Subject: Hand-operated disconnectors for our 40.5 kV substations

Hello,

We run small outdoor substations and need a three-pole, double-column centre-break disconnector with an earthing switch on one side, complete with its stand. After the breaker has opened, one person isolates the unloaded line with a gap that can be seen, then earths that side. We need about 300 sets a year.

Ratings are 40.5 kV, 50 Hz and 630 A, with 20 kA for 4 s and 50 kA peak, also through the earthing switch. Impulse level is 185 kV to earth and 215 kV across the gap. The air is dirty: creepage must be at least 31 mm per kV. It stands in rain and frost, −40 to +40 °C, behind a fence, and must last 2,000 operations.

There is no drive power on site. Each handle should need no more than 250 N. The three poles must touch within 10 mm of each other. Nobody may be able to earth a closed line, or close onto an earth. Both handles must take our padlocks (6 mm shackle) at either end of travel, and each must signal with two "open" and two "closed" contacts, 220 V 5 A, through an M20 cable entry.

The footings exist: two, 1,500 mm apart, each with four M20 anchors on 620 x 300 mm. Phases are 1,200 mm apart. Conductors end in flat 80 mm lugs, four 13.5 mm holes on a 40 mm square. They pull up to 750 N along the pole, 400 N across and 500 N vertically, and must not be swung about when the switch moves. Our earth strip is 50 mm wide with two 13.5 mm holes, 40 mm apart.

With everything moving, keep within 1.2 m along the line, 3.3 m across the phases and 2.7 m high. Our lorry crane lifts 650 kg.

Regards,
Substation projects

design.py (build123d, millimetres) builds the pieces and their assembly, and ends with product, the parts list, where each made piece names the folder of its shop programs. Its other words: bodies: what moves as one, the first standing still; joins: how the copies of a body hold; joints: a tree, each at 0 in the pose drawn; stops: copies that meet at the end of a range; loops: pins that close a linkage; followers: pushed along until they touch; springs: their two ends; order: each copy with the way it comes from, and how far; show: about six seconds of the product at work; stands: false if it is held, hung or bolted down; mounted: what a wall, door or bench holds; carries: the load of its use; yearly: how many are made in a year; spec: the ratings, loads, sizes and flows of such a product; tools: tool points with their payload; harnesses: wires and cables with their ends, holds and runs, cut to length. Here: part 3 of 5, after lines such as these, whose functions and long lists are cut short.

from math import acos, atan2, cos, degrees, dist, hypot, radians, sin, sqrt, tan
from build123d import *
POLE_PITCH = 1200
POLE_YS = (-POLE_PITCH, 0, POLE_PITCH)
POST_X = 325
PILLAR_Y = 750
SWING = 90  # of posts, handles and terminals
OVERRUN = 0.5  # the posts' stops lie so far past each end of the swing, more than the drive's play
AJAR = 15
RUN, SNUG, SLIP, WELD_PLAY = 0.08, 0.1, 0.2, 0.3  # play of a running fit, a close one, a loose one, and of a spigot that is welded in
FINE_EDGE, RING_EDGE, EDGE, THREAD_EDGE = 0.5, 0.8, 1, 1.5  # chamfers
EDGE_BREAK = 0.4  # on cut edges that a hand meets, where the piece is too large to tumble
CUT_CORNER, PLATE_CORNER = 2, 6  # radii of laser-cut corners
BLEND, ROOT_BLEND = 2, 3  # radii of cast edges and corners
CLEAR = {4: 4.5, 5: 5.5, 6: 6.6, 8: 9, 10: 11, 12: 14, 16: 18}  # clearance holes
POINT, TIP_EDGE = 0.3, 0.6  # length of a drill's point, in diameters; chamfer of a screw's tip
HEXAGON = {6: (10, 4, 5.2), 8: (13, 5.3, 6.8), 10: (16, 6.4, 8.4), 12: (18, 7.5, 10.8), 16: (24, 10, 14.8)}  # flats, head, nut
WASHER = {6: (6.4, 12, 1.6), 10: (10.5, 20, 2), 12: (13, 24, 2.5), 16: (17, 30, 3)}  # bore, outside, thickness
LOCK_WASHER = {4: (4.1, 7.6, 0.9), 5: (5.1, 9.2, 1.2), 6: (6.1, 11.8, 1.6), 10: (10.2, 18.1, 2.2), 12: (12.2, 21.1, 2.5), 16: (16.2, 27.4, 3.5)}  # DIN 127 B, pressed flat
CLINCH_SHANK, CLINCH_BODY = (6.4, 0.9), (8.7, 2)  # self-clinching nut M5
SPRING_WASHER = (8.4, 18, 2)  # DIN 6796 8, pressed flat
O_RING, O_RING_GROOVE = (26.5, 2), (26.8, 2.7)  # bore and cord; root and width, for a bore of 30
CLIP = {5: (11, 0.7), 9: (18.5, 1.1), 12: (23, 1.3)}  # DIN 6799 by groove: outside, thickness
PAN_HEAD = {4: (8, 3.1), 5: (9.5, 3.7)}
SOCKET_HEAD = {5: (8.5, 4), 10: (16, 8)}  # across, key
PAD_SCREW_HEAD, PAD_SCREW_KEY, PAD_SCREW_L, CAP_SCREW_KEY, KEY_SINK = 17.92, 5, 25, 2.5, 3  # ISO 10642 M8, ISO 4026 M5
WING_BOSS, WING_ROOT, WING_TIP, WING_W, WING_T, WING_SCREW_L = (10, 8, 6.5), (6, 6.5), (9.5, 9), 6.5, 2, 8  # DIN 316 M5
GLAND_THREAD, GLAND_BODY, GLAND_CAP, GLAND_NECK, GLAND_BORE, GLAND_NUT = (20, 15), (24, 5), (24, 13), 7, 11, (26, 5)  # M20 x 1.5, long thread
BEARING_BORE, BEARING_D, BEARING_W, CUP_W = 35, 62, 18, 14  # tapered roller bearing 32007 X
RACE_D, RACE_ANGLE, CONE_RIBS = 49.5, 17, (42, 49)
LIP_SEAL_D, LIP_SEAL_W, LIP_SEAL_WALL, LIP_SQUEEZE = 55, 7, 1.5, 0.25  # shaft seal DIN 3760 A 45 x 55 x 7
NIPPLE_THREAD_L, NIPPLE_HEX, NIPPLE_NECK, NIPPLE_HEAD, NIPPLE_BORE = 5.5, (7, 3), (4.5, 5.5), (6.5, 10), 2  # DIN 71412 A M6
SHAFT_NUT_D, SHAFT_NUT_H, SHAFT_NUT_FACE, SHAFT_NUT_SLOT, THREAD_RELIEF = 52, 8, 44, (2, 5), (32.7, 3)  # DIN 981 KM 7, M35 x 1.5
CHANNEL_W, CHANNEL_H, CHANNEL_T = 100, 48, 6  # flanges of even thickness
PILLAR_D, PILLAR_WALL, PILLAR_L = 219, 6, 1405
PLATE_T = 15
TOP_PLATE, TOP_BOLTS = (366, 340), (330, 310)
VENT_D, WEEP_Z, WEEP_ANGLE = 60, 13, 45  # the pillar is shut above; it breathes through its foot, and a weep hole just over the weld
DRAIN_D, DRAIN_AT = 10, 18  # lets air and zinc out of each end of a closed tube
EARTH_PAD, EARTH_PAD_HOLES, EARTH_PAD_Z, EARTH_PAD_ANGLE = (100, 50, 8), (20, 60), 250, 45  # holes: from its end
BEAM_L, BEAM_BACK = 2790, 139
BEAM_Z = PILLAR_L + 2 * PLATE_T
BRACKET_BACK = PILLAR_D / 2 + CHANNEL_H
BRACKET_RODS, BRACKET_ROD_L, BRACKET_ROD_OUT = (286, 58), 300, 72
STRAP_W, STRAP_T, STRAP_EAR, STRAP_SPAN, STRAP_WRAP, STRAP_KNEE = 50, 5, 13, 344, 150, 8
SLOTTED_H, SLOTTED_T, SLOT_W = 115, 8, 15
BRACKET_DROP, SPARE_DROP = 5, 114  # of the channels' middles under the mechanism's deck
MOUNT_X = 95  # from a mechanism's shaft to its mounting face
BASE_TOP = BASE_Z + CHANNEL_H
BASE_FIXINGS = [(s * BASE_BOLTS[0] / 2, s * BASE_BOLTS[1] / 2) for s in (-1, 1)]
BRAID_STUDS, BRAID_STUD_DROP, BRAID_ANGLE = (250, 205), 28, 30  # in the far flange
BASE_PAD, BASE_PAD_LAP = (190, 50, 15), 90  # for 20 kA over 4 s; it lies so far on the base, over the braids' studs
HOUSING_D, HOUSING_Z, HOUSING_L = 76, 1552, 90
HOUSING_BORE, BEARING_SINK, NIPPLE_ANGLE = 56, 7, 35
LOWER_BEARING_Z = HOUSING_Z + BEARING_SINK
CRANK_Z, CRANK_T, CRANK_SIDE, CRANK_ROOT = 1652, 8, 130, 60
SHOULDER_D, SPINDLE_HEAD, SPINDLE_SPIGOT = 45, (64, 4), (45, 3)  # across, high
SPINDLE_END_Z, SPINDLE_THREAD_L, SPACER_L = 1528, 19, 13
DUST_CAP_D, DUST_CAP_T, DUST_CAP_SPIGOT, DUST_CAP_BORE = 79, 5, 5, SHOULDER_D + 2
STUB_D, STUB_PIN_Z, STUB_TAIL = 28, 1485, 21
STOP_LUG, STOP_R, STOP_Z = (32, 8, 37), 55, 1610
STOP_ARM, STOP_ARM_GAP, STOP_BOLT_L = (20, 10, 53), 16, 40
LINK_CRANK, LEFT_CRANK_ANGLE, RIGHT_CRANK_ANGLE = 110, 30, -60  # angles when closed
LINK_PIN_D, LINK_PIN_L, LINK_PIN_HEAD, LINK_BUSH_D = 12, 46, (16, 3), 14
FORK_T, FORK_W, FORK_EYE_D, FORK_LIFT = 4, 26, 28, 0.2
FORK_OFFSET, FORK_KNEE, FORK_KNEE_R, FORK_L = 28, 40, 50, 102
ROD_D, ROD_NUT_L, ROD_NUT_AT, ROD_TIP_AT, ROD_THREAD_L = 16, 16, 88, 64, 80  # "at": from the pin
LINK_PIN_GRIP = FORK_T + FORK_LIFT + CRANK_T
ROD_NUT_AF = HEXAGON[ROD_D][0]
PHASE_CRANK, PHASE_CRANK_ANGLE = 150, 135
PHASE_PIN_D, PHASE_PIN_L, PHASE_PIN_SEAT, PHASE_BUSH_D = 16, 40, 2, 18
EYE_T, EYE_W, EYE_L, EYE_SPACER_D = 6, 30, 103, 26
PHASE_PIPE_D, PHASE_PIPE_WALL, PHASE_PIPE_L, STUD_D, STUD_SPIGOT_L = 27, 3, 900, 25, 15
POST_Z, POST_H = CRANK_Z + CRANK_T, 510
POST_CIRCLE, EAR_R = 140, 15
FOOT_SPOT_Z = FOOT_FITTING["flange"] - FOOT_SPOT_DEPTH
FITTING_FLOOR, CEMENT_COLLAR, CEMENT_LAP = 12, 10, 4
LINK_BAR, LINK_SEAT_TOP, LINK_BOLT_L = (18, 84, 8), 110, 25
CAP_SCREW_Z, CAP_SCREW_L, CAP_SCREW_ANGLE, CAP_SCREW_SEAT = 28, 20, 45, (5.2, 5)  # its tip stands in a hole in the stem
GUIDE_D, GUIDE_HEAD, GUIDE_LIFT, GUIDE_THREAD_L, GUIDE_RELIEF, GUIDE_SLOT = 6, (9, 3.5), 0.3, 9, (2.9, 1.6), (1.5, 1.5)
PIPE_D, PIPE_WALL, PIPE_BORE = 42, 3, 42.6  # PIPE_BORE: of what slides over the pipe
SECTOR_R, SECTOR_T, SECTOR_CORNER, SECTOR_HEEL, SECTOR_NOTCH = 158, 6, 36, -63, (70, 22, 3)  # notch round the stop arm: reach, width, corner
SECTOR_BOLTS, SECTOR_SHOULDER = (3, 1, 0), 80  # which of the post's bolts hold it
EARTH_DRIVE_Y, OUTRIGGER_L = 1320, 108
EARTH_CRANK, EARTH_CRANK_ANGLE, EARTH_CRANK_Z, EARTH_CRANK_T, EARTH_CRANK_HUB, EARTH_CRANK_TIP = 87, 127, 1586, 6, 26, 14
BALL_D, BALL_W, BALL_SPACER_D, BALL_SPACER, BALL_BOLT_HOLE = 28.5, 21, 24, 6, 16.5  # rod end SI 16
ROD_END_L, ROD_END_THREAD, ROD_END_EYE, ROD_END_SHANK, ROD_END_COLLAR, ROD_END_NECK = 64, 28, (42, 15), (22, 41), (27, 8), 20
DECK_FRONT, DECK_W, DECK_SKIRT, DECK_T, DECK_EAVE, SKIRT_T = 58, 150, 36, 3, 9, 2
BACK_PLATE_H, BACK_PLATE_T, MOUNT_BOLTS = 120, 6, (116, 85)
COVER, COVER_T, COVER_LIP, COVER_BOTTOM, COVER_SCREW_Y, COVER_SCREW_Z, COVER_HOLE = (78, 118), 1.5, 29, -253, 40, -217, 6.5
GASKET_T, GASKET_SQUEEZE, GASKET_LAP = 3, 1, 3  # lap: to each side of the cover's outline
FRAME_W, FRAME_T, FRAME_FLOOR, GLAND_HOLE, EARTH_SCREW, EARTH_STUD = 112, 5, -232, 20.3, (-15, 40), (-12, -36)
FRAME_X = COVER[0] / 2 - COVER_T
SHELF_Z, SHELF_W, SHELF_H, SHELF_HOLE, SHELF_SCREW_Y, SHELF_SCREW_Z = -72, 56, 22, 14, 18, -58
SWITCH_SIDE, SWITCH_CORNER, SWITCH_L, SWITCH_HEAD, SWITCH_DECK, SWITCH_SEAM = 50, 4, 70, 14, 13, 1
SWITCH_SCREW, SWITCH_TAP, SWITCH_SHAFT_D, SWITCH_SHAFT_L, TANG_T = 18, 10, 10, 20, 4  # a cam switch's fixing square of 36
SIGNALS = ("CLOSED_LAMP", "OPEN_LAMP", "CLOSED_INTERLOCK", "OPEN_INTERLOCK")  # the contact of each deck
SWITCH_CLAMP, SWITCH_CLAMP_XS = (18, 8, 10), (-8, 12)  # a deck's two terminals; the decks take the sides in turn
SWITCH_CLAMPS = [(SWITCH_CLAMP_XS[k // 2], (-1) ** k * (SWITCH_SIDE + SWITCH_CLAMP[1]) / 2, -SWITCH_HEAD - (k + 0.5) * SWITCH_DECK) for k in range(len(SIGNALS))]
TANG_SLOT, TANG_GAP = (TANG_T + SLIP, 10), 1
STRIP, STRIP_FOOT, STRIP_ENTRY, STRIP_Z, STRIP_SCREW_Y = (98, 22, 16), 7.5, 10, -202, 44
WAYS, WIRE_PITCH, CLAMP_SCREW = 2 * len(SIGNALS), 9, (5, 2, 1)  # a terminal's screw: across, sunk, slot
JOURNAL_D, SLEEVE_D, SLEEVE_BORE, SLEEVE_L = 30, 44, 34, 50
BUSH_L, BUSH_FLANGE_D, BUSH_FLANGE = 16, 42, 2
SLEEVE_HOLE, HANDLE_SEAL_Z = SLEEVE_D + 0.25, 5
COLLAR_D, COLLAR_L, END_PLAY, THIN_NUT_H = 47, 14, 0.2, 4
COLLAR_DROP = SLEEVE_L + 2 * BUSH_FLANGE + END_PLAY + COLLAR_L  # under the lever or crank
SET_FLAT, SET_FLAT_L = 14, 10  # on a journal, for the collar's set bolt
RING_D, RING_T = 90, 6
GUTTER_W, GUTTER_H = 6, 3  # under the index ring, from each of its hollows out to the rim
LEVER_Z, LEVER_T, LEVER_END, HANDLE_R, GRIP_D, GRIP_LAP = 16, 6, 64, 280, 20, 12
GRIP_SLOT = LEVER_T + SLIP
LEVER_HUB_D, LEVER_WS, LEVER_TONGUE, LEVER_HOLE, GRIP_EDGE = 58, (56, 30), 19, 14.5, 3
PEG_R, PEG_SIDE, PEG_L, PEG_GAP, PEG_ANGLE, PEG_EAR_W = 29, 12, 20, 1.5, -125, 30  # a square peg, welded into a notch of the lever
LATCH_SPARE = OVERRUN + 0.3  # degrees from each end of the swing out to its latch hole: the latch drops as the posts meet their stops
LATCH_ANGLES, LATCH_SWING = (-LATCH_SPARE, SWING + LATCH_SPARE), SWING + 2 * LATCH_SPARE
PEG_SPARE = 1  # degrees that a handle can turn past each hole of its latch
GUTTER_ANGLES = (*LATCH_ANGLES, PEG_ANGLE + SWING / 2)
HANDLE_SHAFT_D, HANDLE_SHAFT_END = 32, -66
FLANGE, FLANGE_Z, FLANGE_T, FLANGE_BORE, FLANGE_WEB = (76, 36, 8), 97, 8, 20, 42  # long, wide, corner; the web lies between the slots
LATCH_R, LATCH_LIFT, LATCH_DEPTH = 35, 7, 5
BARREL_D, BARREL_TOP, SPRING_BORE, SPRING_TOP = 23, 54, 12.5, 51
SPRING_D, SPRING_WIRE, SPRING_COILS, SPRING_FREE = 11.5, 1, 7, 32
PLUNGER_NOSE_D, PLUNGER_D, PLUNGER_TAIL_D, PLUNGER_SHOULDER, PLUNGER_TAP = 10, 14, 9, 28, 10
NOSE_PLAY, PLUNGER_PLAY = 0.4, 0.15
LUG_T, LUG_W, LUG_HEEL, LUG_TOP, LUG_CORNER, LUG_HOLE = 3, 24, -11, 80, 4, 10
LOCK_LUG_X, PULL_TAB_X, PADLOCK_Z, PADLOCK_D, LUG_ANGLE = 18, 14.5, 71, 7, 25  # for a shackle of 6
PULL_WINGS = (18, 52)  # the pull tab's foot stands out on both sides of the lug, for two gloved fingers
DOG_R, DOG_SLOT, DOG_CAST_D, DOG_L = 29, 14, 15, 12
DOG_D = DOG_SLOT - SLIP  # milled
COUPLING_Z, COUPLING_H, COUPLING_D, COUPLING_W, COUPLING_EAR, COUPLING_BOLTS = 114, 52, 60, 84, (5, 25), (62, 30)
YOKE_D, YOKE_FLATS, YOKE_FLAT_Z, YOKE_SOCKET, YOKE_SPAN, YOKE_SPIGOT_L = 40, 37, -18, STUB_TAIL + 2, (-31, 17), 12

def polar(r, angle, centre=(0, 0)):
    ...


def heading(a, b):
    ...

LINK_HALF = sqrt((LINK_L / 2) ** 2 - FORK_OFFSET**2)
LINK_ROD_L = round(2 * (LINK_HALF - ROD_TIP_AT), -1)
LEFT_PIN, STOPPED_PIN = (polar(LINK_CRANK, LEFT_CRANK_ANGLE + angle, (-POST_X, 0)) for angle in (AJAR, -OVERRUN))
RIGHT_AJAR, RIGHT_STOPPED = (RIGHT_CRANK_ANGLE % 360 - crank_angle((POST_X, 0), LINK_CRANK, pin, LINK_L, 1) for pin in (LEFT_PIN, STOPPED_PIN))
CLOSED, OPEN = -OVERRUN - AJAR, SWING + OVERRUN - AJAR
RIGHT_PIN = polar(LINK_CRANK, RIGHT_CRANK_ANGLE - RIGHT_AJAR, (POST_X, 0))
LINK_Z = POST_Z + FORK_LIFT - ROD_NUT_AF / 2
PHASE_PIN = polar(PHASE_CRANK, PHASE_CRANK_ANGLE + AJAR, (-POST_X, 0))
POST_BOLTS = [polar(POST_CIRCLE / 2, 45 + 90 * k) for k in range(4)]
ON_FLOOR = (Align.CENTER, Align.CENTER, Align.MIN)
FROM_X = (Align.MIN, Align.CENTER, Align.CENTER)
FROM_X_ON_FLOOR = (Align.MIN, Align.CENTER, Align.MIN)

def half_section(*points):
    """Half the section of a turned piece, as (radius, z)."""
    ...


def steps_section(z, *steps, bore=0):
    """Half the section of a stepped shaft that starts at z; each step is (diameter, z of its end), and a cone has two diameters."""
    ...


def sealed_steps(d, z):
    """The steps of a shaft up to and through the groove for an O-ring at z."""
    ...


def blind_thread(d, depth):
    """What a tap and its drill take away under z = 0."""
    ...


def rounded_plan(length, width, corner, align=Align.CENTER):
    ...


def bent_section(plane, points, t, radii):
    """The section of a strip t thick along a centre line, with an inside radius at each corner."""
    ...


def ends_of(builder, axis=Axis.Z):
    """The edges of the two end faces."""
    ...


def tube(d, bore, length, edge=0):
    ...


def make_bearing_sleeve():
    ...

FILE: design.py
def make_pipe_yoke():
    """The origin lies on the pin, which runs along x."""
    low, high = YOKE_SPAN
    with BuildPart() as p:
        revolve(steps_section(low - YOKE_SPIGOT_L, (PIPE_D - 2 * PIPE_WALL - WELD_PLAY, low), (YOKE_D, high)), Axis.Z)
        with Locations((0, 0, -YOKE_SOCKET)):
            Cylinder(STUB_D / 2, YOKE_SOCKET + high, align=ON_FLOOR, mode=Mode.SUBTRACT)
        chamfer(ends_of(p), EDGE)
        with Locations(*[(s * (YOKE_FLATS + YOKE_D) / 2, 0, YOKE_FLAT_Z) for s in (-1, 1)]):
            Box(YOKE_D, YOKE_D, YOKE_D, align=ON_FLOOR, mode=Mode.SUBTRACT)
        Cylinder(LINK_PIN_D / 2, YOKE_D, rotation=(0, 90, 0), mode=Mode.SUBTRACT)
        Hole(DRAIN_D / 2)
    return p.part


def coupling_body():
    """As cast. Two halves clamp the pipe; the dog of each stands in a slot of the mechanism's flange."""
    face, back = COUPLING_EAR
    with BuildPart() as p:
        with BuildSketch():
            with Locations(((face + back) / 2, 0)):
                RectangleRounded(back - face, COUPLING_W, ROOT_BLEND)
            Circle(COUPLING_D / 2)
            split(bisect_by=Plane.YZ.offset(face))
            Circle(PIPE_D / 2, mode=Mode.SUBTRACT)
        extrude(amount=COUPLING_H)
        with Locations((DOG_R, 0, FLANGE_Z - COUPLING_Z)):
            Cylinder(DOG_CAST_D / 2, COUPLING_Z - FLANGE_Z + COUPLING_H, align=ON_FLOOR)
    return p.part


def make_coupling_half():
    with BuildPart() as p:
        add(coupling_body())
        with Locations((DOG_R, 0, FLANGE_Z - COUPLING_Z)):
            add(tube(2 * DOG_D, DOG_D, DOG_L), mode=Mode.SUBTRACT)
        with Locations(Plane.YZ * Pos(0, COUPLING_H / 2)):
            with GridLocations(*COUPLING_BOLTS, 2, 2):
                Hole(CLEAR[10] / 2)
    return p.part


# ======== Hand mechanism

def make_deck():
    with BuildPart() as p:
        with BuildSketch() as outline:
            with Locations((MOUNT_X - BACK_PLATE_T, 0)):
                Rectangle(MOUNT_X - BACK_PLATE_T + DECK_FRONT + DECK_EAVE, DECK_W, align=(Align.MAX, Align.CENTER))
            fillet(outline.vertices().group_by(Axis.X)[0], CUT_CORNER)
        extrude(amount=-DECK_T)
        Hole(SLEEVE_HOLE / 2)
    return p.part


def make_deck_skirt():
    side, front, back = (DECK_W - SKIRT_T) / 2, SKIRT_T / 2 - DECK_FRONT, MOUNT_X - BACK_PLATE_T
    with BuildPart() as p:
        extrude(bent_section(Plane.XY.offset(-DECK_SKIRT), [(back, side), (front, side), (front, -side), (back, -side)], SKIRT_T, (SKIRT_T,) * 2), DECK_SKIRT - DECK_T, dir=(0, 0, 1))
    return p.part


def make_deck_sleeve():
    return make_bearing_sleeve()


def make_back_plate():
    with BuildPart() as p:
        with BuildSketch():
            RectangleRounded(DECK_W, BACK_PLATE_H, PLATE_CORNER)
        extrude(amount=BACK_PLATE_T)
        with GridLocations(*MOUNT_BOLTS, 2, 2):
            Hole(CLEAR[12] / 2)
    return p.part


def ring_blank():
    reach = PEG_R + PEG_SIDE / 2
    wall = PEG_SIDE / 2 + reach * sin(radians(LATCH_SPARE + PEG_SPARE))
    with BuildPart() as p:
        Cylinder(RING_D / 2, RING_T, align=ON_FLOOR)
        Hole(SLEEVE_HOLE / 2)
        with BuildSketch():  # the stop peg's quarter turn
            Circle(hypot(reach, PEG_SIDE / 2) + PEG_GAP)
            with Locations(Rot(0, 0, PEG_ANGLE) * Pos(-wall, -wall)):
                Rectangle(RING_D, RING_D, align=(Align.MIN, Align.MIN), mode=Mode.INTERSECT)
        extrude(amount=RING_T, mode=Mode.SUBTRACT)
    return p.part


def make_index_ring():
    with BuildPart() as p:
        add(ring_blank())
        with Locations(*[polar(LATCH_R, angle) for angle in LATCH_ANGLES]):
            Hole(PLUNGER_NOSE_D / 2)
        with Locations(*[Rot(0, 0, angle) * Pos(LATCH_R, 0) for angle in GUTTER_ANGLES]):
            Box(RING_D, GUTTER_W, GUTTER_H, align=FROM_X_ON_FLOOR, mode=Mode.SUBTRACT)
    return p.part


def make_switch_frame():
    back, floor = FRAME_X - FRAME_T / 2, FRAME_FLOOR + FRAME_T / 2
    with BuildPart() as p:
        extrude(bent_section(Plane.XZ, [(back, -DECK_T), (back, floor), (0.5 - FRAME_X, floor)], FRAME_T, (FRAME_T,)), FRAME_W / 2, both=True)
        with Locations((0, 0, floor)):  # gland hole M20
            Cylinder(GLAND_HOLE / 2, 2 * FRAME_T, mode=Mode.SUBTRACT)
        with Locations((*EARTH_SCREW, floor)):  # tapped M5 for the earth core of the station's cable
            Cylinder(5 / 2, 2 * FRAME_T, mode=Mode.SUBTRACT)
        with Locations((*EARTH_STUD, floor)):
            Cylinder(CLEAR[12] / 2, 2 * FRAME_T, mode=Mode.SUBTRACT)
        for y, z, d in ((COVER_SCREW_Y, COVER_SCREW_Z, 5), (SHELF_SCREW_Y, SHELF_SCREW_Z, CLEAR[5]), (STRIP_SCREW_Y, STRIP_Z, 4)):
            with Locations((back, -y, z), (back, y, z)):
                Cylinder(d / 2, 2 * FRAME_T, rotation=(0, 90, 0), mode=Mode.SUBTRACT)
    return p.part


def make_switch_shelf():
    """z = 0 is the shelf's top."""
    back = FRAME_X - FRAME_T - DECK_T / 2
    with BuildPart() as p:
        extrude(bent_section(Plane.XZ, [(-SHELF_W / 2, -DECK_T / 2), (back, -DECK_T / 2), (back, SHELF_H)], DECK_T, (DECK_T,)), SHELF_W / 2, both=True)
        Hole(SHELF_HOLE / 2)
        with Locations((-SWITCH_SCREW, -SWITCH_SCREW), (SWITCH_SCREW, SWITCH_SCREW)):
            Hole(CLEAR[4] / 2)
        with Locations(*[(back, s * SHELF_SCREW_Y, SHELF_SCREW_Z - SHELF_Z) for s in (-1, 1)]):
            Cylinder(CLINCH_SHANK[0] / 2, 2 * DECK_T, rotation=(0, 90, 0), mode=Mode.SUBTRACT)
    return p.part


def cover_blank():
    x, y = ((side - COVER_T) / 2 for side in COVER)
    lip = COVER[1] / 2 - COVER_LIP
    with BuildPart() as p:
        extrude(bent_section(Plane.XY, [(x, lip), (x, y), (-x, y), (-x, -y), (x, -y), (x, -lip)], COVER_T, (COVER_T,) * 4), GASKET_SQUEEZE - GASKET_T - DECK_T - COVER_BOTTOM, dir=(0, 0, 1))
        with Locations(*[(x, s * COVER_SCREW_Y, COVER_SCREW_Z - COVER_BOTTOM) for s in (-1, 1)]):
            Cylinder(COVER_HOLE / 2, 2 * COVER_T, rotation=(0, 90, 0), mode=Mode.SUBTRACT)
    return p.part


def make_cover():
    with BuildPart() as p:
        add(cover_blank())
        lips = p.edges().filter_by(Axis.Z).group_by(Axis.X)[-1].sort_by_distance((0, 0))[:2]
        chamfer(p.edges().group_by(Axis.Z)[0] + lips, EDGE_BREAK)  # the upper rim keeps its full width for the gasket
    return p.part


def gasket_corners():
    """A U that is open toward the switch frame."""
    (x, y), (front, side) = ([size / 2 + lap for size in COVER] for lap in (GASKET_LAP, -GASKET_LAP))
    return [(x, y), (-x, y), (-x, -y), (x, -y), (x, -side), (-front, -side), (-front, side), (x, side)]


def make_cover_gasket():
    """Self-adhesive foam under the deck; the cover's rim presses into it."""
    with BuildPart() as p:
        with BuildSketch() as outline:
            Polygon(*gasket_corners(), align=None)
            fillet(outline.vertices(), CUT_CORNER)
        extrude(amount=GASKET_T)
    return p.part


def handle_shaft_blank():
    journal = JOURNAL_D - RUN
    with BuildPart() as p:
        revolve(steps_section(HANDLE_SHAFT_END, *sealed_steps(journal, HANDLE_SEAL_Z), (journal, LEVER_Z + LEVER_T),
                              (HANDLE_SHAFT_D, FLANGE_Z), (FLANGE_BORE - WELD_PLAY, FLANGE_Z + FLANGE_T - 1)), Axis.Z)
        chamfer(ends_of(p), EDGE)
    return p.part


def make_handle_shaft():
    with BuildPart() as p:
        add(handle_shaft_blank())
        with Locations((SET_FLAT, 0, LEVER_Z + COLLAR_L / 2 - COLLAR_DROP)):
            Box(JOURNAL_D, JOURNAL_D, SET_FLAT_L, align=FROM_X, mode=Mode.SUBTRACT)
        with Locations((0, 0, HANDLE_SHAFT_END)):  # slot for the auxiliary switch's tang
            Box(JOURNAL_D, *TANG_SLOT, align=ON_FLOOR, mode=Mode.SUBTRACT)
    return p.part


def make_handle_lever():
    (root, tip), shoulder = (w / 2 for w in LEVER_WS), LEVER_END - GRIP_LAP
    with BuildPart() as p:
        with BuildSketch():
            Circle(LEVER_HUB_D / 2)
            Polygon((0, -root), (shoulder, -tip), (shoulder, tip), (0, root), align=None)
            Rectangle(LEVER_END, LEVER_TONGUE, align=(Align.MIN, Align.CENTER))
            with Locations(Rot(0, 0, PEG_ANGLE)):
                RectangleRounded(PEG_R + PEG_SIDE / 2, PEG_EAR_W, CUT_CORNER, align=(Align.MIN, Align.CENTER))
                with Locations((PEG_R, 0)):
                    Rectangle(PEG_SIDE + SLIP, PEG_SIDE + SLIP, mode=Mode.SUBTRACT)
        extrude(amount=LEVER_T)
        for x, d in ((0, JOURNAL_D), (LATCH_R, LEVER_HOLE)):
            with Locations((x, 0)):
                Hole(d / 2)
    return p.part


def make_stop_peg():
    with BuildPart() as p:
        Box(PEG_SIDE, PEG_SIDE, PEG_L, align=ON_FLOOR)
    return p.part


def grip_blank():
    return tube(GRIP_D, 0, HANDLE_R - LEVER_END + GRIP_LAP, GRIP_EDGE)


def make_handle_grip():
    with BuildPart() as p:
        add(grip_blank())
        Box(GRIP_D, GRIP_SLOT, GRIP_LAP, align=ON_FLOOR, mode=Mode.SUBTRACT)
    return p.part


def make_drive_flange():
    with BuildPart() as p:
        with BuildSketch():
            RectangleRounded(*FLANGE)
            with GridLocations(FLANGE[0], 0, 2, 1):
                SlotOverall(FLANGE[0] - FLANGE_WEB, DOG_SLOT, mode=Mode.SUBTRACT)
        extrude(amount=FLANGE_T)
        Hole(FLANGE_BORE / 2)
    return p.part


def make_latch_barrel():
    """z = 0 is the lever's top. The step in the bore ends the plunger's lift."""
    foot = LEVER_Z + LEVER_T
    with BuildPart() as p:
        add(tube(BARREL_D, PLUNGER_TAIL_D, BARREL_TOP - foot, FINE_EDGE))
        Cylinder(SPRING_BORE / 2, SPRING_TOP - foot, align=ON_FLOOR, mode=Mode.SUBTRACT)
        Cylinder(PLUNGER_D / 2, PLUNGER_SHOULDER + LATCH_LIFT - foot, align=ON_FLOOR, mode=Mode.SUBTRACT)
    return p.part


def make_latch_plunger():
    top = BARREL_TOP + LUG_T
    with BuildPart() as p:
        revolve(steps_section(RING_T - LATCH_DEPTH, (PLUNGER_NOSE_D - NOSE_PLAY, LEVER_Z),
                              (PLUNGER_D - PLUNGER_PLAY, PLUNGER_SHOULDER), (PLUNGER_TAIL_D - PLUNGER_PLAY, top)), Axis.Z)
        chamfer(p.edges().group_by(Axis.Z)[0], RING_EDGE)
        with Locations((0, 0, top)):
            add(blind_thread(4, PLUNGER_TAP), mode=Mode.SUBTRACT)
    return p.part


def latch_spring(lift):
    return tube(SPRING_D, SPRING_D - 2 * SPRING_WIRE, SPRING_TOP - PLUNGER_SHOULDER - lift)

def make_main_latch_spring():
    return latch_spring(LATCH_DEPTH)


def make_earthing_latch_spring():
    return latch_spring(0)


def padlock_angle(z, upright, hole):
    """An angle that lies at height z on the latch, with a padlock hole in its upright."""
    with BuildPart() as p:
        extrude(bent_section(Plane.XZ, [(LUG_HEEL, LUG_T / 2), (upright, LUG_T / 2), (upright, LUG_TOP - z)], LUG_T, (LUG_T,)), LUG_W / 2, both=True)
        fillet(p.edges().filter_by(Axis.X).group_by(Axis.Z)[-1], LUG_CORNER)
        Hole(hole / 2)
        with Locations((upright, 0, PADLOCK_Z - z)):
            Cylinder(PADLOCK_D / 2, 2 * LUG_T, rotation=(0, 90, 0), mode=Mode.SUBTRACT)
    return p.part


def make_lock_lug():
    return padlock_angle(BARREL_TOP, LOCK_LUG_X, LUG_HOLE)


def make_pull_tab():
    with BuildPart() as p:
        add(padlock_angle(BARREL_TOP + LUG_T, PULL_TAB_X, CLEAR[4]))
        with BuildSketch():
            with Locations((LUG_HEEL, 0)):
                RectangleRounded(*PULL_WINGS, LUG_CORNER, align=(Align.MIN, Align.CENTER))
            Circle(CLEAR[4] / 2, mode=Mode.SUBTRACT)
        extrude(amount=LUG_T)
    return p.part


# ======== Bought parts

def hexagon(flats, high):
    corner = flats / sqrt(3)
    edge = 0.8 * (corner - flats / 2)
    with BuildPart() as p:
        with BuildSketch():
            RegularPolygon(corner, 6)
        extrude(amount=high)
        revolve(half_section((0, 0), (flats / 2 - 0.1, 0), (corner + 0.1, edge), (corner + 0.1, high - edge), (flats / 2 - 0.1, high), (0, high)), Axis.Z, mode=Mode.INTERSECT)
    return p.part


def key_socket(flats, z):
    with BuildSketch(Plane.XY.offset(z)) as socket:
        RegularPolygon(flats / 2, 6, major_radius=False)
    return socket.sketch


def shank(d, length):
    return half_section((0, 0), (d / 2, 0), (d / 2, TIP_EDGE - length), (d / 2 - TIP_EDGE, -length), (0, -length))


def make_bolt(d, length):
    with BuildPart() as p:
        add(hexagon(*HEXAGON[d][:2]))
        revolve(shank(d, length), Axis.Z)
    return p.part


def make_nut(d, high=None):
    with BuildPart() as p:
        add(hexagon(HEXAGON[d][0], high or HEXAGON[d][2]))
        Hole(d / 2)
    return p.part


def make_clinch_nut():
    with BuildPart() as p:
        revolve(steps_section(-CLINCH_SHANK[1], (CLINCH_SHANK[0], 0), CLINCH_BODY, bore=5), Axis.Z)
    return p.part


def make_washer(d):
    bore, outside, t = WASHER[d]
    return tube(outside, bore, t)


def make_threaded_rod():
    with BuildPart() as p:
        revolve(shank(16, BRACKET_ROD_L), Axis.Z)
    return p.part


def make_socket_screw(d, length):
    head, key = SOCKET_HEAD[d]
    with BuildPart() as p:
        Cylinder(head / 2, d, align=ON_FLOOR)
        revolve(shank(d, length), Axis.Z)
        extrude(key_socket(key, d), -0.55 * d, mode=Mode.SUBTRACT)
    return p.part


def make_pad_screw():
    with BuildPart() as p:
        revolve(half_section((0, 0), (PAD_SCREW_HEAD / 2, 0), (0, -PAD_SCREW_HEAD / 2)), Axis.Z)
        revolve(shank(8, PAD_SCREW_L), Axis.Z)
        extrude(key_socket(PAD_SCREW_KEY, 0), -KEY_SINK, mode=Mode.SUBTRACT)
    return p.part


def make_cap_screw():
    with BuildPart() as p:
        revolve(shank(5, CAP_SCREW_L), Axis.Z)
        extrude(key_socket(CAP_SCREW_KEY, 0), -KEY_SINK, mode=Mode.SUBTRACT)
    return p.part


def make_pan_screw(d, length):
    head, high = PAN_HEAD[d]
    with BuildPart() as p:
        Cylinder(head / 2, high, align=ON_FLOOR)
        fillet(p.edges().group_by(Axis.Z)[-1], high / 2)
        revolve(shank(d, length), Axis.Z)
        with Locations(Pos(0, 0, high), Location((0, 0, high), (0, 0, 90))):
            Box(d, d / 4, high, mode=Mode.SUBTRACT)
    return p.part


def make_wing_screw():
    foot, top, high = WING_BOSS
    with BuildPart() as p:
        Cone(foot / 2, top / 2, high, align=ON_FLOOR)
        with BuildSketch(Plane.XZ):
            SlotCenterPoint(WING_ROOT, WING_TIP, WING_W)
            mirror(about=Plane.YZ)
        extrude(amount=WING_T / 2, both=True)
        revolve(shank(5, WING_SCREW_L), Axis.Z)
    return p.part


def split_ring(bore, outside, length):
    with BuildPart() as p:
        add(tube(outside, bore, length))
        Box(outside, 1, length, align=FROM_X_ON_FLOOR, mode=Mode.SUBTRACT)
    return p.part


def make_spring_pin(d, length):
    return split_ring(0.6 * d, d, length)


def make_lock_washer(d):
    return split_ring(*LOCK_WASHER[d])


def make_spring_washer():
    bore, outside, t = SPRING_WASHER
    return tube(outside, bore, t)


def make_shaft_seal():
    with BuildPart() as p:
        Torus(sum(O_RING) / 2, O_RING[1] / 2)
    return p.part


def make_clip(groove):
    outside, t = CLIP[groove]
    with BuildPart() as p:
        add(tube(outside, groove, t))
        Box(outside, 0.82 * groove, t, align=FROM_X_ON_FLOOR, mode=Mode.SUBTRACT)
    return p.part


def race(z):
    """The radius of the cup's raceway, so far from its back."""
    return RACE_D / 2 + z * tan(radians(RACE_ANGLE))


def make_bearing_inner_ring():
    """The cone with its rollers."""
    bore, (small, large), (low, high) = BEARING_BORE / 2, (d / 2 for d in CONE_RIBS), (1, CUP_W - 1)
    with BuildPart() as p:
        revolve(half_section((bore, 0), (small, 0), (race(low) - RUN, low), (race(high) - RUN, high), (large, CUP_W), (large, BEARING_W), (bore, BEARING_W)), Axis.Z)
    return p.part


def make_bearing_outer_ring():
    with BuildPart() as p:
        revolve(half_section((race(0), 0), (BEARING_D / 2, 0), (BEARING_D / 2, CUP_W), (race(CUP_W), CUP_W)), Axis.Z)
        chamfer(p.edges().group_by(Axis.Z)[0].sort_by(SortBy.RADIUS)[-1], 0.6)
    return p.part


def make_lip_seal():
    """Its back lies on z = 0, and its lip points up."""
    outside, heel, lip, t = LIP_SEAL_D / 2, DUST_CAP_BORE / 2, SHOULDER_D / 2 - LIP_SQUEEZE, LIP_SEAL_WALL
    with BuildPart() as p:
        revolve(half_section((heel, 0), (outside, 0), (outside, LIP_SEAL_W), (outside - t, LIP_SEAL_W), (outside - t, t),
                             (heel + t / 2, t), (heel + t / 2, LIP_SEAL_W - t / 2), (heel, LIP_SEAL_W - t / 2), (lip, LIP_SEAL_W - 1.5 * t)), Axis.Z)
    return p.part


def make_grease_nipple():
    with BuildPart() as p:
        revolve(steps_section(-NIPPLE_THREAD_L, (6, 0), NIPPLE_NECK, NIPPLE_HEAD), Axis.Z)
        chamfer(p.edges().group_by(Axis.Z)[-1], 1.5)
        add(hexagon(*NIPPLE_HEX))
        Hole(NIPPLE_BORE / 2)
    return p.part


def make_shaft_nut():
    """One bears on the spacer with z = 0 and sets the bearings' play; a second locks it."""
    bore, r, (depth, width) = BEARING_BORE / 2, SHAFT_NUT_D / 2, SHAFT_NUT_SLOT
    with BuildPart() as p:
        revolve(half_section((bore, 0), (SHAFT_NUT_FACE / 2, 0), (r, depth), (r, SHAFT_NUT_H), (bore, SHAFT_NUT_H)), Axis.Z)
        with PolarLocations(r, 4):
            Box(2 * depth, width, SHAFT_NUT_H, align=ON_FLOOR, mode=Mode.SUBTRACT)
    return p.part


def make_crank_bush():
    return tube(LINK_BUSH_D, LINK_PIN_D, CRANK_T)


def make_eye_bush():
    return tube(PHASE_BUSH_D, PHASE_PIN_D, EYE_T)


def make_rod_end():
    """The ball's bore lies along z, the shank along -x."""
    eye_d, eye_t = ROD_END_EYE
    with BuildPart() as p:
        Cylinder(eye_d / 2, eye_t)
        with Locations(Plane.YZ.offset(-ROD_END_L)):
            for d, length in (ROD_END_SHANK, ROD_END_COLLAR):
                Cylinder(d / 2, length, align=ON_FLOOR)
            Box(ROD_END_NECK, eye_t, ROD_END_L, align=ON_FLOOR)
            Cylinder(ROD_D / 2, ROD_END_THREAD, align=ON_FLOOR, mode=Mode.SUBTRACT)
        Sphere((BALL_D + SNUG) / 2, mode=Mode.SUBTRACT)
    return p.part


def make_rod_end_ball():
    with BuildPart() as p:
        Sphere(BALL_D / 2)
        Box(BALL_D + 1, BALL_D + 1, BALL_W, mode=Mode.INTERSECT)
        Hole(ROD_D / 2)
    return p.part


def clamp_screw():
    """The hollow over a terminal's slotted screw, under z = 0."""
    d, sunk, slot = CLAMP_SCREW
    with BuildPart() as p:
        revolve(steps_section(-sunk, (d, 0)), Axis.Z)
        with Locations((0, 0, -sunk)):
            Box(d - slot, slot, slot)
    return p.part


def make_auxiliary_switch():
    """A cam switch of four decks; z = 0 is its mounting face."""
    with BuildPart() as p:
        extrude(rounded_plan(SWITCH_SIDE, SWITCH_SIDE, SWITCH_CORNER), -SWITCH_L)
        with BuildSketch(*[Plane.XY.offset(-SWITCH_HEAD - k * SWITCH_DECK) for k in range(len(SIGNALS) + 1)]):
            RectangleRounded(SWITCH_SIDE, SWITCH_SIDE, SWITCH_CORNER)
            offset(amount=-SWITCH_SEAM, mode=Mode.SUBTRACT)
        extrude(amount=SWITCH_SEAM / 2, both=True, mode=Mode.SUBTRACT)
        for x, y, z in SWITCH_CLAMPS:
            with Locations((x, y, z)):
                Box(*SWITCH_CLAMP)
            with Locations(Plane((x, y, z), (1, 0, 0), (0, y, 0)).offset(SWITCH_CLAMP[1] / 2)), GridLocations(WIRE_PITCH, 0, 2, 1):
                add(clamp_screw(), mode=Mode.SUBTRACT)
        Hole((SWITCH_SHAFT_D + SNUG) / 2, SWITCH_SHAFT_L)
        with Locations((-SWITCH_SCREW, -SWITCH_SCREW), (SWITCH_SCREW, SWITCH_SCREW)):
            Hole(4 / 2, SWITCH_TAP)  # tapped M4
    return p.part


def make_auxiliary_switch_rotor():
    root = HANDLE_SHAFT_END - SHELF_Z + DECK_T - TANG_GAP
    with BuildPart() as p:
        revolve(steps_section(-SWITCH_SHAFT_L, (SWITCH_SHAFT_D, root + TANG_SLOT[1])), Axis.Z)
        with Locations(*[(0, s * (TANG_T + SWITCH_SHAFT_D) / 2, root) for s in (-1, 1)]):
            Box(SWITCH_SHAFT_D, SWITCH_SHAFT_D, TANG_SLOT[1], align=ON_FLOOR, mode=Mode.SUBTRACT)
    return p.part


def make_terminal_strip():
    length, width, high = STRIP
    with BuildPart() as p:
        Box(length, width, STRIP_FOOT, align=ON_FLOOR)
        with GridLocations(WIRE_PITCH, 0, WAYS, 1):
            Box(WIRE_PITCH - SWITCH_SEAM, width, high, align=ON_FLOOR)
        with Locations((0, 0, high)), GridLocations(WIRE_PITCH, width / 2, WAYS, 2):
            add(clamp_screw(), mode=Mode.SUBTRACT)
        with GridLocations(2 * STRIP_SCREW_Y, 0, 2, 1):
            Hole(CLEAR[4] / 2)
    return p.part


def make_cable_gland():
    d, length = GLAND_THREAD
    with BuildPart() as p:
        add(hexagon(*GLAND_BODY))
        revolve(steps_section(-length, (d, GLAND_NECK)), Axis.Z)
        with Locations((0, 0, GLAND_NECK)):
            add(hexagon(*GLAND_CAP))
        Hole(GLAND_BORE / 2)
    return p.part


def make_gland_nut():
    with BuildPart() as p:
        add(hexagon(*GLAND_NUT))
        Hole(GLAND_THREAD[0] / 2)
    return p.part


# ======== Where each copy goes, on which body, and in which order

UP, DOWN, EAST, WEST, NORTH, SOUTH = (0, 0, 1), (0, 0, -1), (1, 0, 0), (-1, 0, 0), (0, 1, 0), (0, -1, 0)
ROD_NUTS = (("Nut M16 LH", "Left hand rod nut"), ("Nut M16", "Rod nut"))  # lock nut and welded nut at each end of a rod that is set by turning it
places, bodies = {}, {"frame": []}
order, joins, joints, loops, stops, springs, followers, harnesses = ([] for _ in range(8))


def spot(origin, z=UP, x=None):
    return Location(Plane(origin, x_dir=x or (EAST if abs(z[0]) < 0.5 else NORTH), z_dir=z))


def turned(angle, x=0, y=0, z=0):
    return Location((x, y, z), (0, 0, angle))


def corners(size):
    return [(sx * size[0] / 2, sy * size[1] / 2) for sx in (-1, 1) for sy in (-1, 1)]


def outward(point):
    """From a post's bolt out past the sheds; the bolt behind the interphase crank's pin leaves beside it."""
    angle = round(heading((0, 0), (point.X, point.Y)))
    return (*polar(POST_CIRCLE / 2, angle + 30 if angle == PHASE_CRANK_ANGLE and point.Z > POST_Z else angle), 0)


def hinge(name, on, moves, at, axis=UP, **more):
    joints.append({"name": name, "type": "hinge", "on": on, "moves": moves, "at": at, "axis": axis, **more})


def rocker(own, on, leaf, seat, keeper, reach, contact):
    """A finger or jaw: the contact rocks it off its seat, until it meets the keeper that reaches so far from its heel."""
    ends = [0, round(degrees(GUIDE_LIFT / reach), 2)]
    hinge(own.body, on, own.body, own.point(0, 0, 0), own.way(SOUTH), range=ends)
    stops.extend({"joint": own.body, "at": end, "between": [leaf, other]} for end, other in zip(ends, (seat, keeper)))
    followers.append({"joint": own.body, "between": [leaf, contact], "toward": -1})


class Bench:
    """Places copies in one frame and on one body, and notes the steps by which they go on."""

    def __init__(self, steps, frame=Location(), body="frame", name=None):
        self.steps, self.frame, self.body, self.name = steps, frame, body, name

    def at(self, frame=Location(), body=None):
        return Bench(self.steps, self.frame * frame, body or self.body)

    def aside(self, name, frame=Location(), body=None):
        """A group that is built apart and then fitted as one."""
        self.steps.append({"group": name, "steps": []})
        return Bench(self.steps[-1]["steps"], self.frame * frame, body or self.body, name)

    def point(self, *point):
        return [round(v, 4) for v in (self.frame * Pos(*point)).position]

    def way(self, way):
        return [round(v, 6) for v in (self.frame * Pos(*way)).position - self.frame.position]

    def copy(self, piece, place=Location(), **joined):
        places.setdefault(piece, []).append(self.frame * place)
        name = f"{piece}-{len(places[piece])}"
        bodies.setdefault(self.body, []).append(name)
        for kind, others in joined.items():
            joins.extend([name, other, kind] for other in ([others] if isinstance(others, str) else others))
        return name

    def step(self, names, *moves, **more):
        """The moves lead from the place outward."""
        if len(moves) == 1:
            more.update({"from": self.way(Vector(moves[0]).normalized()), "travel": Vector(moves[0]).length})
        elif moves:
            more["path"] = [self.way(move) for move in moves]
        self.steps.append({"put": names, **more})

    def put(self, piece, place=Location(), *moves, **joined):
        name = self.copy(piece, place, **joined)
        self.step([name], *moves)
        return name

    def fit(self, group, *moves, **more):
        self.step(["@" + group.name], *moves, **more)

    def insert(self, piece, spots, travel, z=0, aside=None, **joined):
        """Copies that come in along their own z; under an overhang, aside gives each one's way in from the side."""
        names = [self.copy(piece, place * Pos(0, 0, z), **joined) for place in spots]
        lift = Plane(spots[0]).z_dir * travel
        if aside:
            for name, place in zip(names, spots):
                self.step([name], lift, aside(place.position))
        else:
            self.step(names, lift)
        return names

    def bolt(self, d, length, grip, spots, head_washer=False, nut_washer=True, locked=False, aside=None):
        """Through bolts; each spot lies on the face under the head."""
        over, under = (WASHER[d][2] if used else 0 for used in (head_washer, nut_washer))
        behind = [place * Location((0, 0, -grip), (180, 0, 0)) for place in spots]
        if head_washer:
            self.insert(f"Washer M{d}", spots, 20, 0, aside)
        bolts = self.insert(f"Bolt M{d}x{length}", spots, length + 2, over, aside)
        proud = length - over - grip + 0.5
        if nut_washer:
            self.insert(f"Washer M{d}", behind, proud, 0, aside)
        if locked:
            self.insert(f"Lock washer M{d}", behind, proud - under, under, aside)
            under += LOCK_WASHER[d][2]
        self.insert(f"Nut M{d}", behind, proud - under, under, aside)
        return bolts

    def locked(self, piece, d, spots, travel):
        """Screws on lock washers."""
        self.insert(f"Lock washer M{d}", spots, travel)
        self.insert(piece, spots, travel, LOCK_WASHER[d][2])

    def contact_bolts(self, spots):
        """Bolts M8 into tapped holes, on conical washers that keep a joint in the current's path tight."""
        self.insert("Spring washer", spots, 20)
        self.insert(f"Bolt M8x{LINK_BOLT_L}", spots, LINK_BOLT_L + 15, SPRING_WASHER[2])


def lay_stand(site):
    for n, y in enumerate((-PILLAR_Y, PILLAR_Y), 1):
        weldment = site.aside(f"pillar {n}", Pos(0, y))
        foot = weldment.put("Foot plate")
        pillar = weldment.put("Pillar", turned(WEEP_ANGLE, z=PLATE_T), (0, 0, 30), weld=foot)
        top = weldment.put("Top plate", Pos(0, 0, PLATE_T + PILLAR_L), (0, 0, 30), weld=pillar)
        for plate, z, face in ((foot, PLATE_T, SOUTH), (top, PLATE_T + PILLAR_L, NORTH)):
            for angle in range(0, 360, 90):
                weldment.at(turned(angle)).put("Gusset", spot((PILLAR_D / 2, 0, z), face), (260, 0, 0), weld=[pillar, plate])
        weldment.at(turned(EARTH_PAD_ANGLE)).put("Earth pad", spot((PILLAR_D / 2, 0, EARTH_PAD_Z), SOUTH), (60, 0, 0), weld=pillar)
        site.fit(weldment, (0, 0, 100))
    for s in (-1, 1):
        site.put("Cross beam", spot((s * BEAM_BACK, 0, BEAM_Z + CHANNEL_W / 2), (s, 0, 0), (0, s, 0)), (0, 0, 50))
    site.bolt(12, 40, CHANNEL_T + PLATE_T, [Pos(x, y + s * PILLAR_Y, BEAM_Z + CHANNEL_T) for x, y in corners(TOP_BOLTS) for s in (-1, 1)], aside=lambda p: (1.5 * p.X, 0, 0))


def lay_bracket(site, name, frame, piece, arm, plate, arm_length, arm_x):
    """The frame lies on the pillar's axis, with y up and z from the channel to the straps."""
    bench = site.at(frame)
    weldment = bench.aside(name)
    beam = weldment.put(piece, Pos(0, 0, -BRACKET_BACK))
    stub = weldment.put(arm, Pos(arm_x, 0, -BRACKET_BACK - arm_length), (0, 0, -30), weld=beam)
    weldment.put(plate, Pos(arm_x, BRACKET_DROP, -BRACKET_BACK - arm_length - SLOTTED_T), (0, 0, -30), weld=stub)
    bench.fit(weldment, (0, 0, -200))
    bench.insert("Pillar strap", [Pos(0, s * BRACKET_RODS[1] / 2) for s in (-1, 1)], 200)
    bench.insert("Threaded rod", [Pos(x, y, BRACKET_ROD_OUT) for x, y in corners(BRACKET_RODS)], BRACKET_ROD_L + 50)
    for z, way in ((STRAP_EAR + STRAP_T, UP), (-BRACKET_BACK, DOWN)):
        faces = [spot((x, y, z), way) for x, y in corners(BRACKET_RODS)]
        bench.insert("Washer M16", faces, 110)
        bench.insert("Nut M16", faces, 110, WASHER[16][2])  # with thread locker, at 7 N m: the straps' ears stay sprung


def lay_base(pole, n):
    base = pole.put("Pole base", spot((0, 0, BASE_TOP), DOWN))
    pole.insert("Base spacer", [spot((*xy, BASE_TOP - CHANNEL_T), DOWN) for xy in BASE_FIXINGS], 60, weld=base)
    lugs, housings = [], []
    for angle in (180, 0):
        end = pole.at(turned(angle) * Pos(POST_X, 0))
        housing = end.put("Bearing housing", turned(NIPPLE_ANGLE - angle, z=HOUSING_Z), (0, 0, 60), weld=base)
        housings.append(housing)
        lugs.append(end.put("Stop lug", Pos(HOUSING_D / 2, 0, BASE_TOP), (60, 0, 0), weld=[housing, base]))
    pole.put("Base earth pad", turned(-90, sum(BRAID_STUDS) / 2, BASE_PAD_LAP - CHANNEL_W / 2, BASE_TOP + BASE_PAD[2] / 2), (0, 0, 60), weld=base)
    if n == 3:
        drive = pole.at(Pos(-POST_X, EARTH_DRIVE_Y - POLE_PITCH))
        outrigger = drive.put("Outrigger", spot((0, 0, BASE_TOP), DOWN, NORTH), (0, 40, 0), weld=base)
        sleeve = drive.put("Bearing sleeve", Pos(0, 0, EARTH_CRANK_Z - BUSH_FLANGE - SLEEVE_L), (0, 0, 120), weld=outrigger)
        lay_bushes(drive, sleeve, EARTH_CRANK_Z)
    for side, x, housing in zip(("left", "right"), (-POST_X, POST_X), housings):
        lay_bearings(pole.at(Pos(x, 0)), housing, f"{side} post {n}")
    return lugs


def lay_bearings(bench, housing, post):
    """Two tapered roller bearings back to back, in grease between two sealed caps. The lips point outward: they bar rain, and let old grease out."""
    for name, z, way in (("upper", HOUSING_Z + HOUSING_L, UP), ("lower", HOUSING_Z, DOWN)):
        end, seat = bench.at(spot((0, 0, z), way)), Pos(0, 0, -BEARING_SINK - BEARING_W)
        end.step([end.copy("Bearing outer ring", seat, press=housing), end.at(body=post).copy("Bearing inner ring", seat)], (0, 0, 60))
        cap = end.aside(f"{name} cap of {post}")
        cap.put("Lip seal", Pos(0, 0, -DUST_CAP_SPIGOT), (0, 0, -20), press=cap.put("Dust cap", press=housing))
        end.fit(cap, (0, 0, 40))
    bench.insert("Grease nipple", [turned(NIPPLE_ANGLE) * spot((HOUSING_D / 2, 0, HOUSING_Z + HOUSING_L / 2), EAST)], 100)


def lay_spindles(pole, n, lugs):
    """The left post carries the stop bolt for open, the right post the one for closed."""
    for side, x, angle, link_angle, lug in (("left", -POST_X, AJAR, LEFT_CRANK_ANGLE, lugs[0]), ("right", POST_X, -RIGHT_AJAR, RIGHT_CRANK_ANGLE, lugs[1])):
        post = pole.at(turned(angle, x, 0, CRANK_Z), f"{side} post {n}")
        group = post.aside(f"{side} spindle {n}")
        crank = group.put(f"{side.title()} crank")
        driven = (side, n) == ("left", 1)
        spindle = group.put("Drive spindle" if driven else "Spindle", turned(PHASE_CRANK_ANGLE), (0, 0, -20), weld=crank)  # from above, in the recess over the spigot
        if side == "left":
            group.put("Crank pin", Pos(*polar(PHASE_CRANK, PHASE_CRANK_ANGLE), CRANK_T), (0, 0, 20), weld=crank)
        arm, end, past = (turned(180, STOP_R), CLOSED, -RIGHT_STOPPED) if side == "right" else (turned(SWING) * turned(180, STOP_R), OPEN, OVERRUN)
        tip = STOP_LUG[1] / 2 + (STOP_R + 10 / 2 - TIP_EDGE) * tan(radians(past))
        group.at(arm).put("Stop arm", Pos(0, STOP_ARM_GAP), (0, 0, -130), weld=crank)
        group.put("Crank bush", Pos(*polar(LINK_CRANK, link_angle)), (0, 0, 50), press=crank)
        group.insert("Nut M10", [arm * spot((0, STOP_ARM_GAP + STOP_ARM[1], STOP_Z - CRANK_Z), NORTH)], 100)
        screw, = group.insert(f"Bolt M10x{STOP_BOLT_L}", [arm * spot((0, tip + STOP_BOLT_L, STOP_Z - CRANK_Z), NORTH)], 120)
        stops.append({"joint": "main", "at": end, "between": [screw, lug]})
        post.fit(group, (0, 0, 200))
        cone = spot((0, 0, LOWER_BEARING_Z - CRANK_Z), DOWN)
        post.insert("Bearing spacer", [cone], 100)
        for z in (SPACER_L, SPACER_L + SHAFT_NUT_H):
            post.insert("Shaft nut", [cone], 100, z)
        if driven:
            hinge("main", "frame", post.body, post.point(0, 0, 0), range=[CLOSED, OPEN], holds_by=["Latch plunger-1", "Index ring-1"])
        else:
            hinge(post.body, "frame", post.body, post.point(0, 0, 0))


def lay_cross_link(pole, n):
    middle = [(a + b) / 2 for a, b in zip(LEFT_PIN, RIGHT_PIN)]
    angle = heading(LEFT_PIN, RIGHT_PIN) - heading((0, 0), (LINK_HALF, FORK_OFFSET))
    link = pole.at(turned(angle, *middle, LINK_Z), f"cross link {n}")
    ends = [turned(a) * Pos(-LINK_HALF, -FORK_OFFSET) for a in (0, 180)]
    top = ROD_NUT_AF / 2 + FORK_T
    group = link.aside(link.body)
    group.put("Link rod", spot((-LINK_ROD_L / 2, 0, 0), EAST))
    for k, (end, (lock, rod_nut)) in enumerate(zip(ends, ROD_NUTS), 1):
        group.at(end).put(lock, spot((ROD_NUT_AT + ROD_NUT_L, FORK_OFFSET, 0), EAST, UP), (-70, 0, 0))
        fork = group.aside(f"fork {n}.{k}", end)
        nut = fork.put(rod_nut, spot((ROD_NUT_AT, FORK_OFFSET, 0), EAST))
        fork.put("Fork plate", Pos(0, 0, top - FORK_T), (0, 0, 20), weld=nut)
        fork.put("Fork plate", Pos(0, 0, -top), (0, 0, -20), weld=nut)
        group.at(end).fit(fork, (-60, 0, 0))
    link.fit(group, (0, 0, 100), turn={"at": link.point(0, 0, 0), "axis": UP, "angle": -14})
    for end in ends:
        link.at(end).put("Link pin", Pos(0, 0, top), (0, 0, 90))
        link.at(end).put("Clip 9", turned(-90, z=top - LINK_PIN_GRIP - END_PLAY - CLIP[9][1]), (0, 60, 0))
    hinge(link.body, f"left post {n}", link.body, pole.point(*LEFT_PIN, CRANK_Z + CRANK_T / 2))
    loops.append({"between": [link.body, f"right post {n}"], "at": pole.point(*RIGHT_PIN, CRANK_Z + CRANK_T / 2), "axis": UP})


def lay_interphase_rods(site):
    low = POST_Z + PHASE_PIN_SEAT
    pins = [site.at(Pos(PHASE_PIN[0], PHASE_PIN[1] + y, low), f"left post {n}") for n, y in enumerate(POLE_YS, 1)]
    pins[0].put("Eye spacer", Location(), (0, 0, 50))
    for n, z in ((2, 0), (1, EYE_T)):
        rod = pins[n - 1].at(turned(90, 0, POLE_PITCH / 2, z + EYE_T + ROD_NUT_AF / 2), f"interphase rod {n}")
        group = rod.aside(rod.body)
        pipe = group.put("Interphase pipe", spot((-PHASE_PIPE_L / 2, 0, 0), EAST))
        ends = [group.at(turned(a) * Pos(-POLE_PITCH / 2, 0)) for a in (0, 180)]
        for end, stud in zip(ends, ("Left hand rod stud", "Rod stud")):
            end.put(stud, spot(((POLE_PITCH - PHASE_PIPE_L) / 2, 0, 0), WEST), (-30, 0, 0), weld=pipe)
        for k, (end, (lock, rod_nut)) in enumerate(zip(ends, ROD_NUTS), 1):
            end.put(lock, spot((ROD_NUT_AT + ROD_NUT_L, 0, 0), EAST, UP), (-70, 0, 0))
            head = end.aside(f"rod eye {n}.{k}")
            eye = head.put("Rod eye", Pos(0, 0, -EYE_T - ROD_NUT_AF / 2))
            head.put(rod_nut, spot((ROD_NUT_AT, 0, 0), EAST), (0, 0, 20), weld=eye)
            head.put("Eye bush", Pos(0, 0, -EYE_T - ROD_NUT_AF / 2), (0, 0, 40), press=eye)
            end.fit(head, (-60, 0, 0))
        rod.fit(group, (0, 0, 60))
        hinge(rod.body, f"left post {n}", rod.body, pins[n - 1].point(0, 0, z + EYE_T / 2))
        loops.append({"between": [rod.body, f"left post {n + 1}"], "at": pins[n].point(0, 0, z + EYE_T / 2), "axis": UP})
    pins[2].put("Eye spacer", Pos(0, 0, EYE_T), (0, 0, 50))
    for pin in pins:
        pin.put("Clip 12", Pos(0, 0, 2 * EYE_T + 2 * END_PLAY), (-40, 0, 0))


def lay_insulator(post):
    group = post.aside(f"insulator of {post.body}", Pos(0, 0, POST_Z))
    foot = group.put("Foot fitting")
    group.put("Cushion", Pos(0, 0, FITTING_FLOOR), (0, 0, 70))
    porcelain = group.put("Porcelain", Location(), (0, 0, 70))
    group.step([group.copy("Foot cement", glue=[foot, porcelain])], in_place="poured")
    group.put("Cushion", spot((0, 0, POST_H - FITTING_FLOOR), DOWN), (0, 0, 20))
    top = group.put("Top fitting", spot((0, 0, POST_H), DOWN), (0, 0, 70))
    group.step([group.copy("Top cement", spot((0, 0, POST_H), DOWN), glue=[top, porcelain])], in_place="poured")
    post.fit(group, (0, 0, 100))
    spots, grip = [Pos(*xy, POST_Z + FOOT_SPOT_Z) for xy in POST_BOLTS], FOOT_SPOT_Z + CRANK_T
    if post.body == "right post 2":
        post.put("Interlock sector", Pos(0, 0, CRANK_Z - SECTOR_T), (8, 5, 0), (300, 0, 0))
        post.bolt(12, 45, grip + SECTOR_T, [spots.pop(k) for k in SECTOR_BOLTS], nut_washer=False, locked=True, aside=outward)
    post.bolt(12, 45, grip, spots, locked=True, aside=outward)
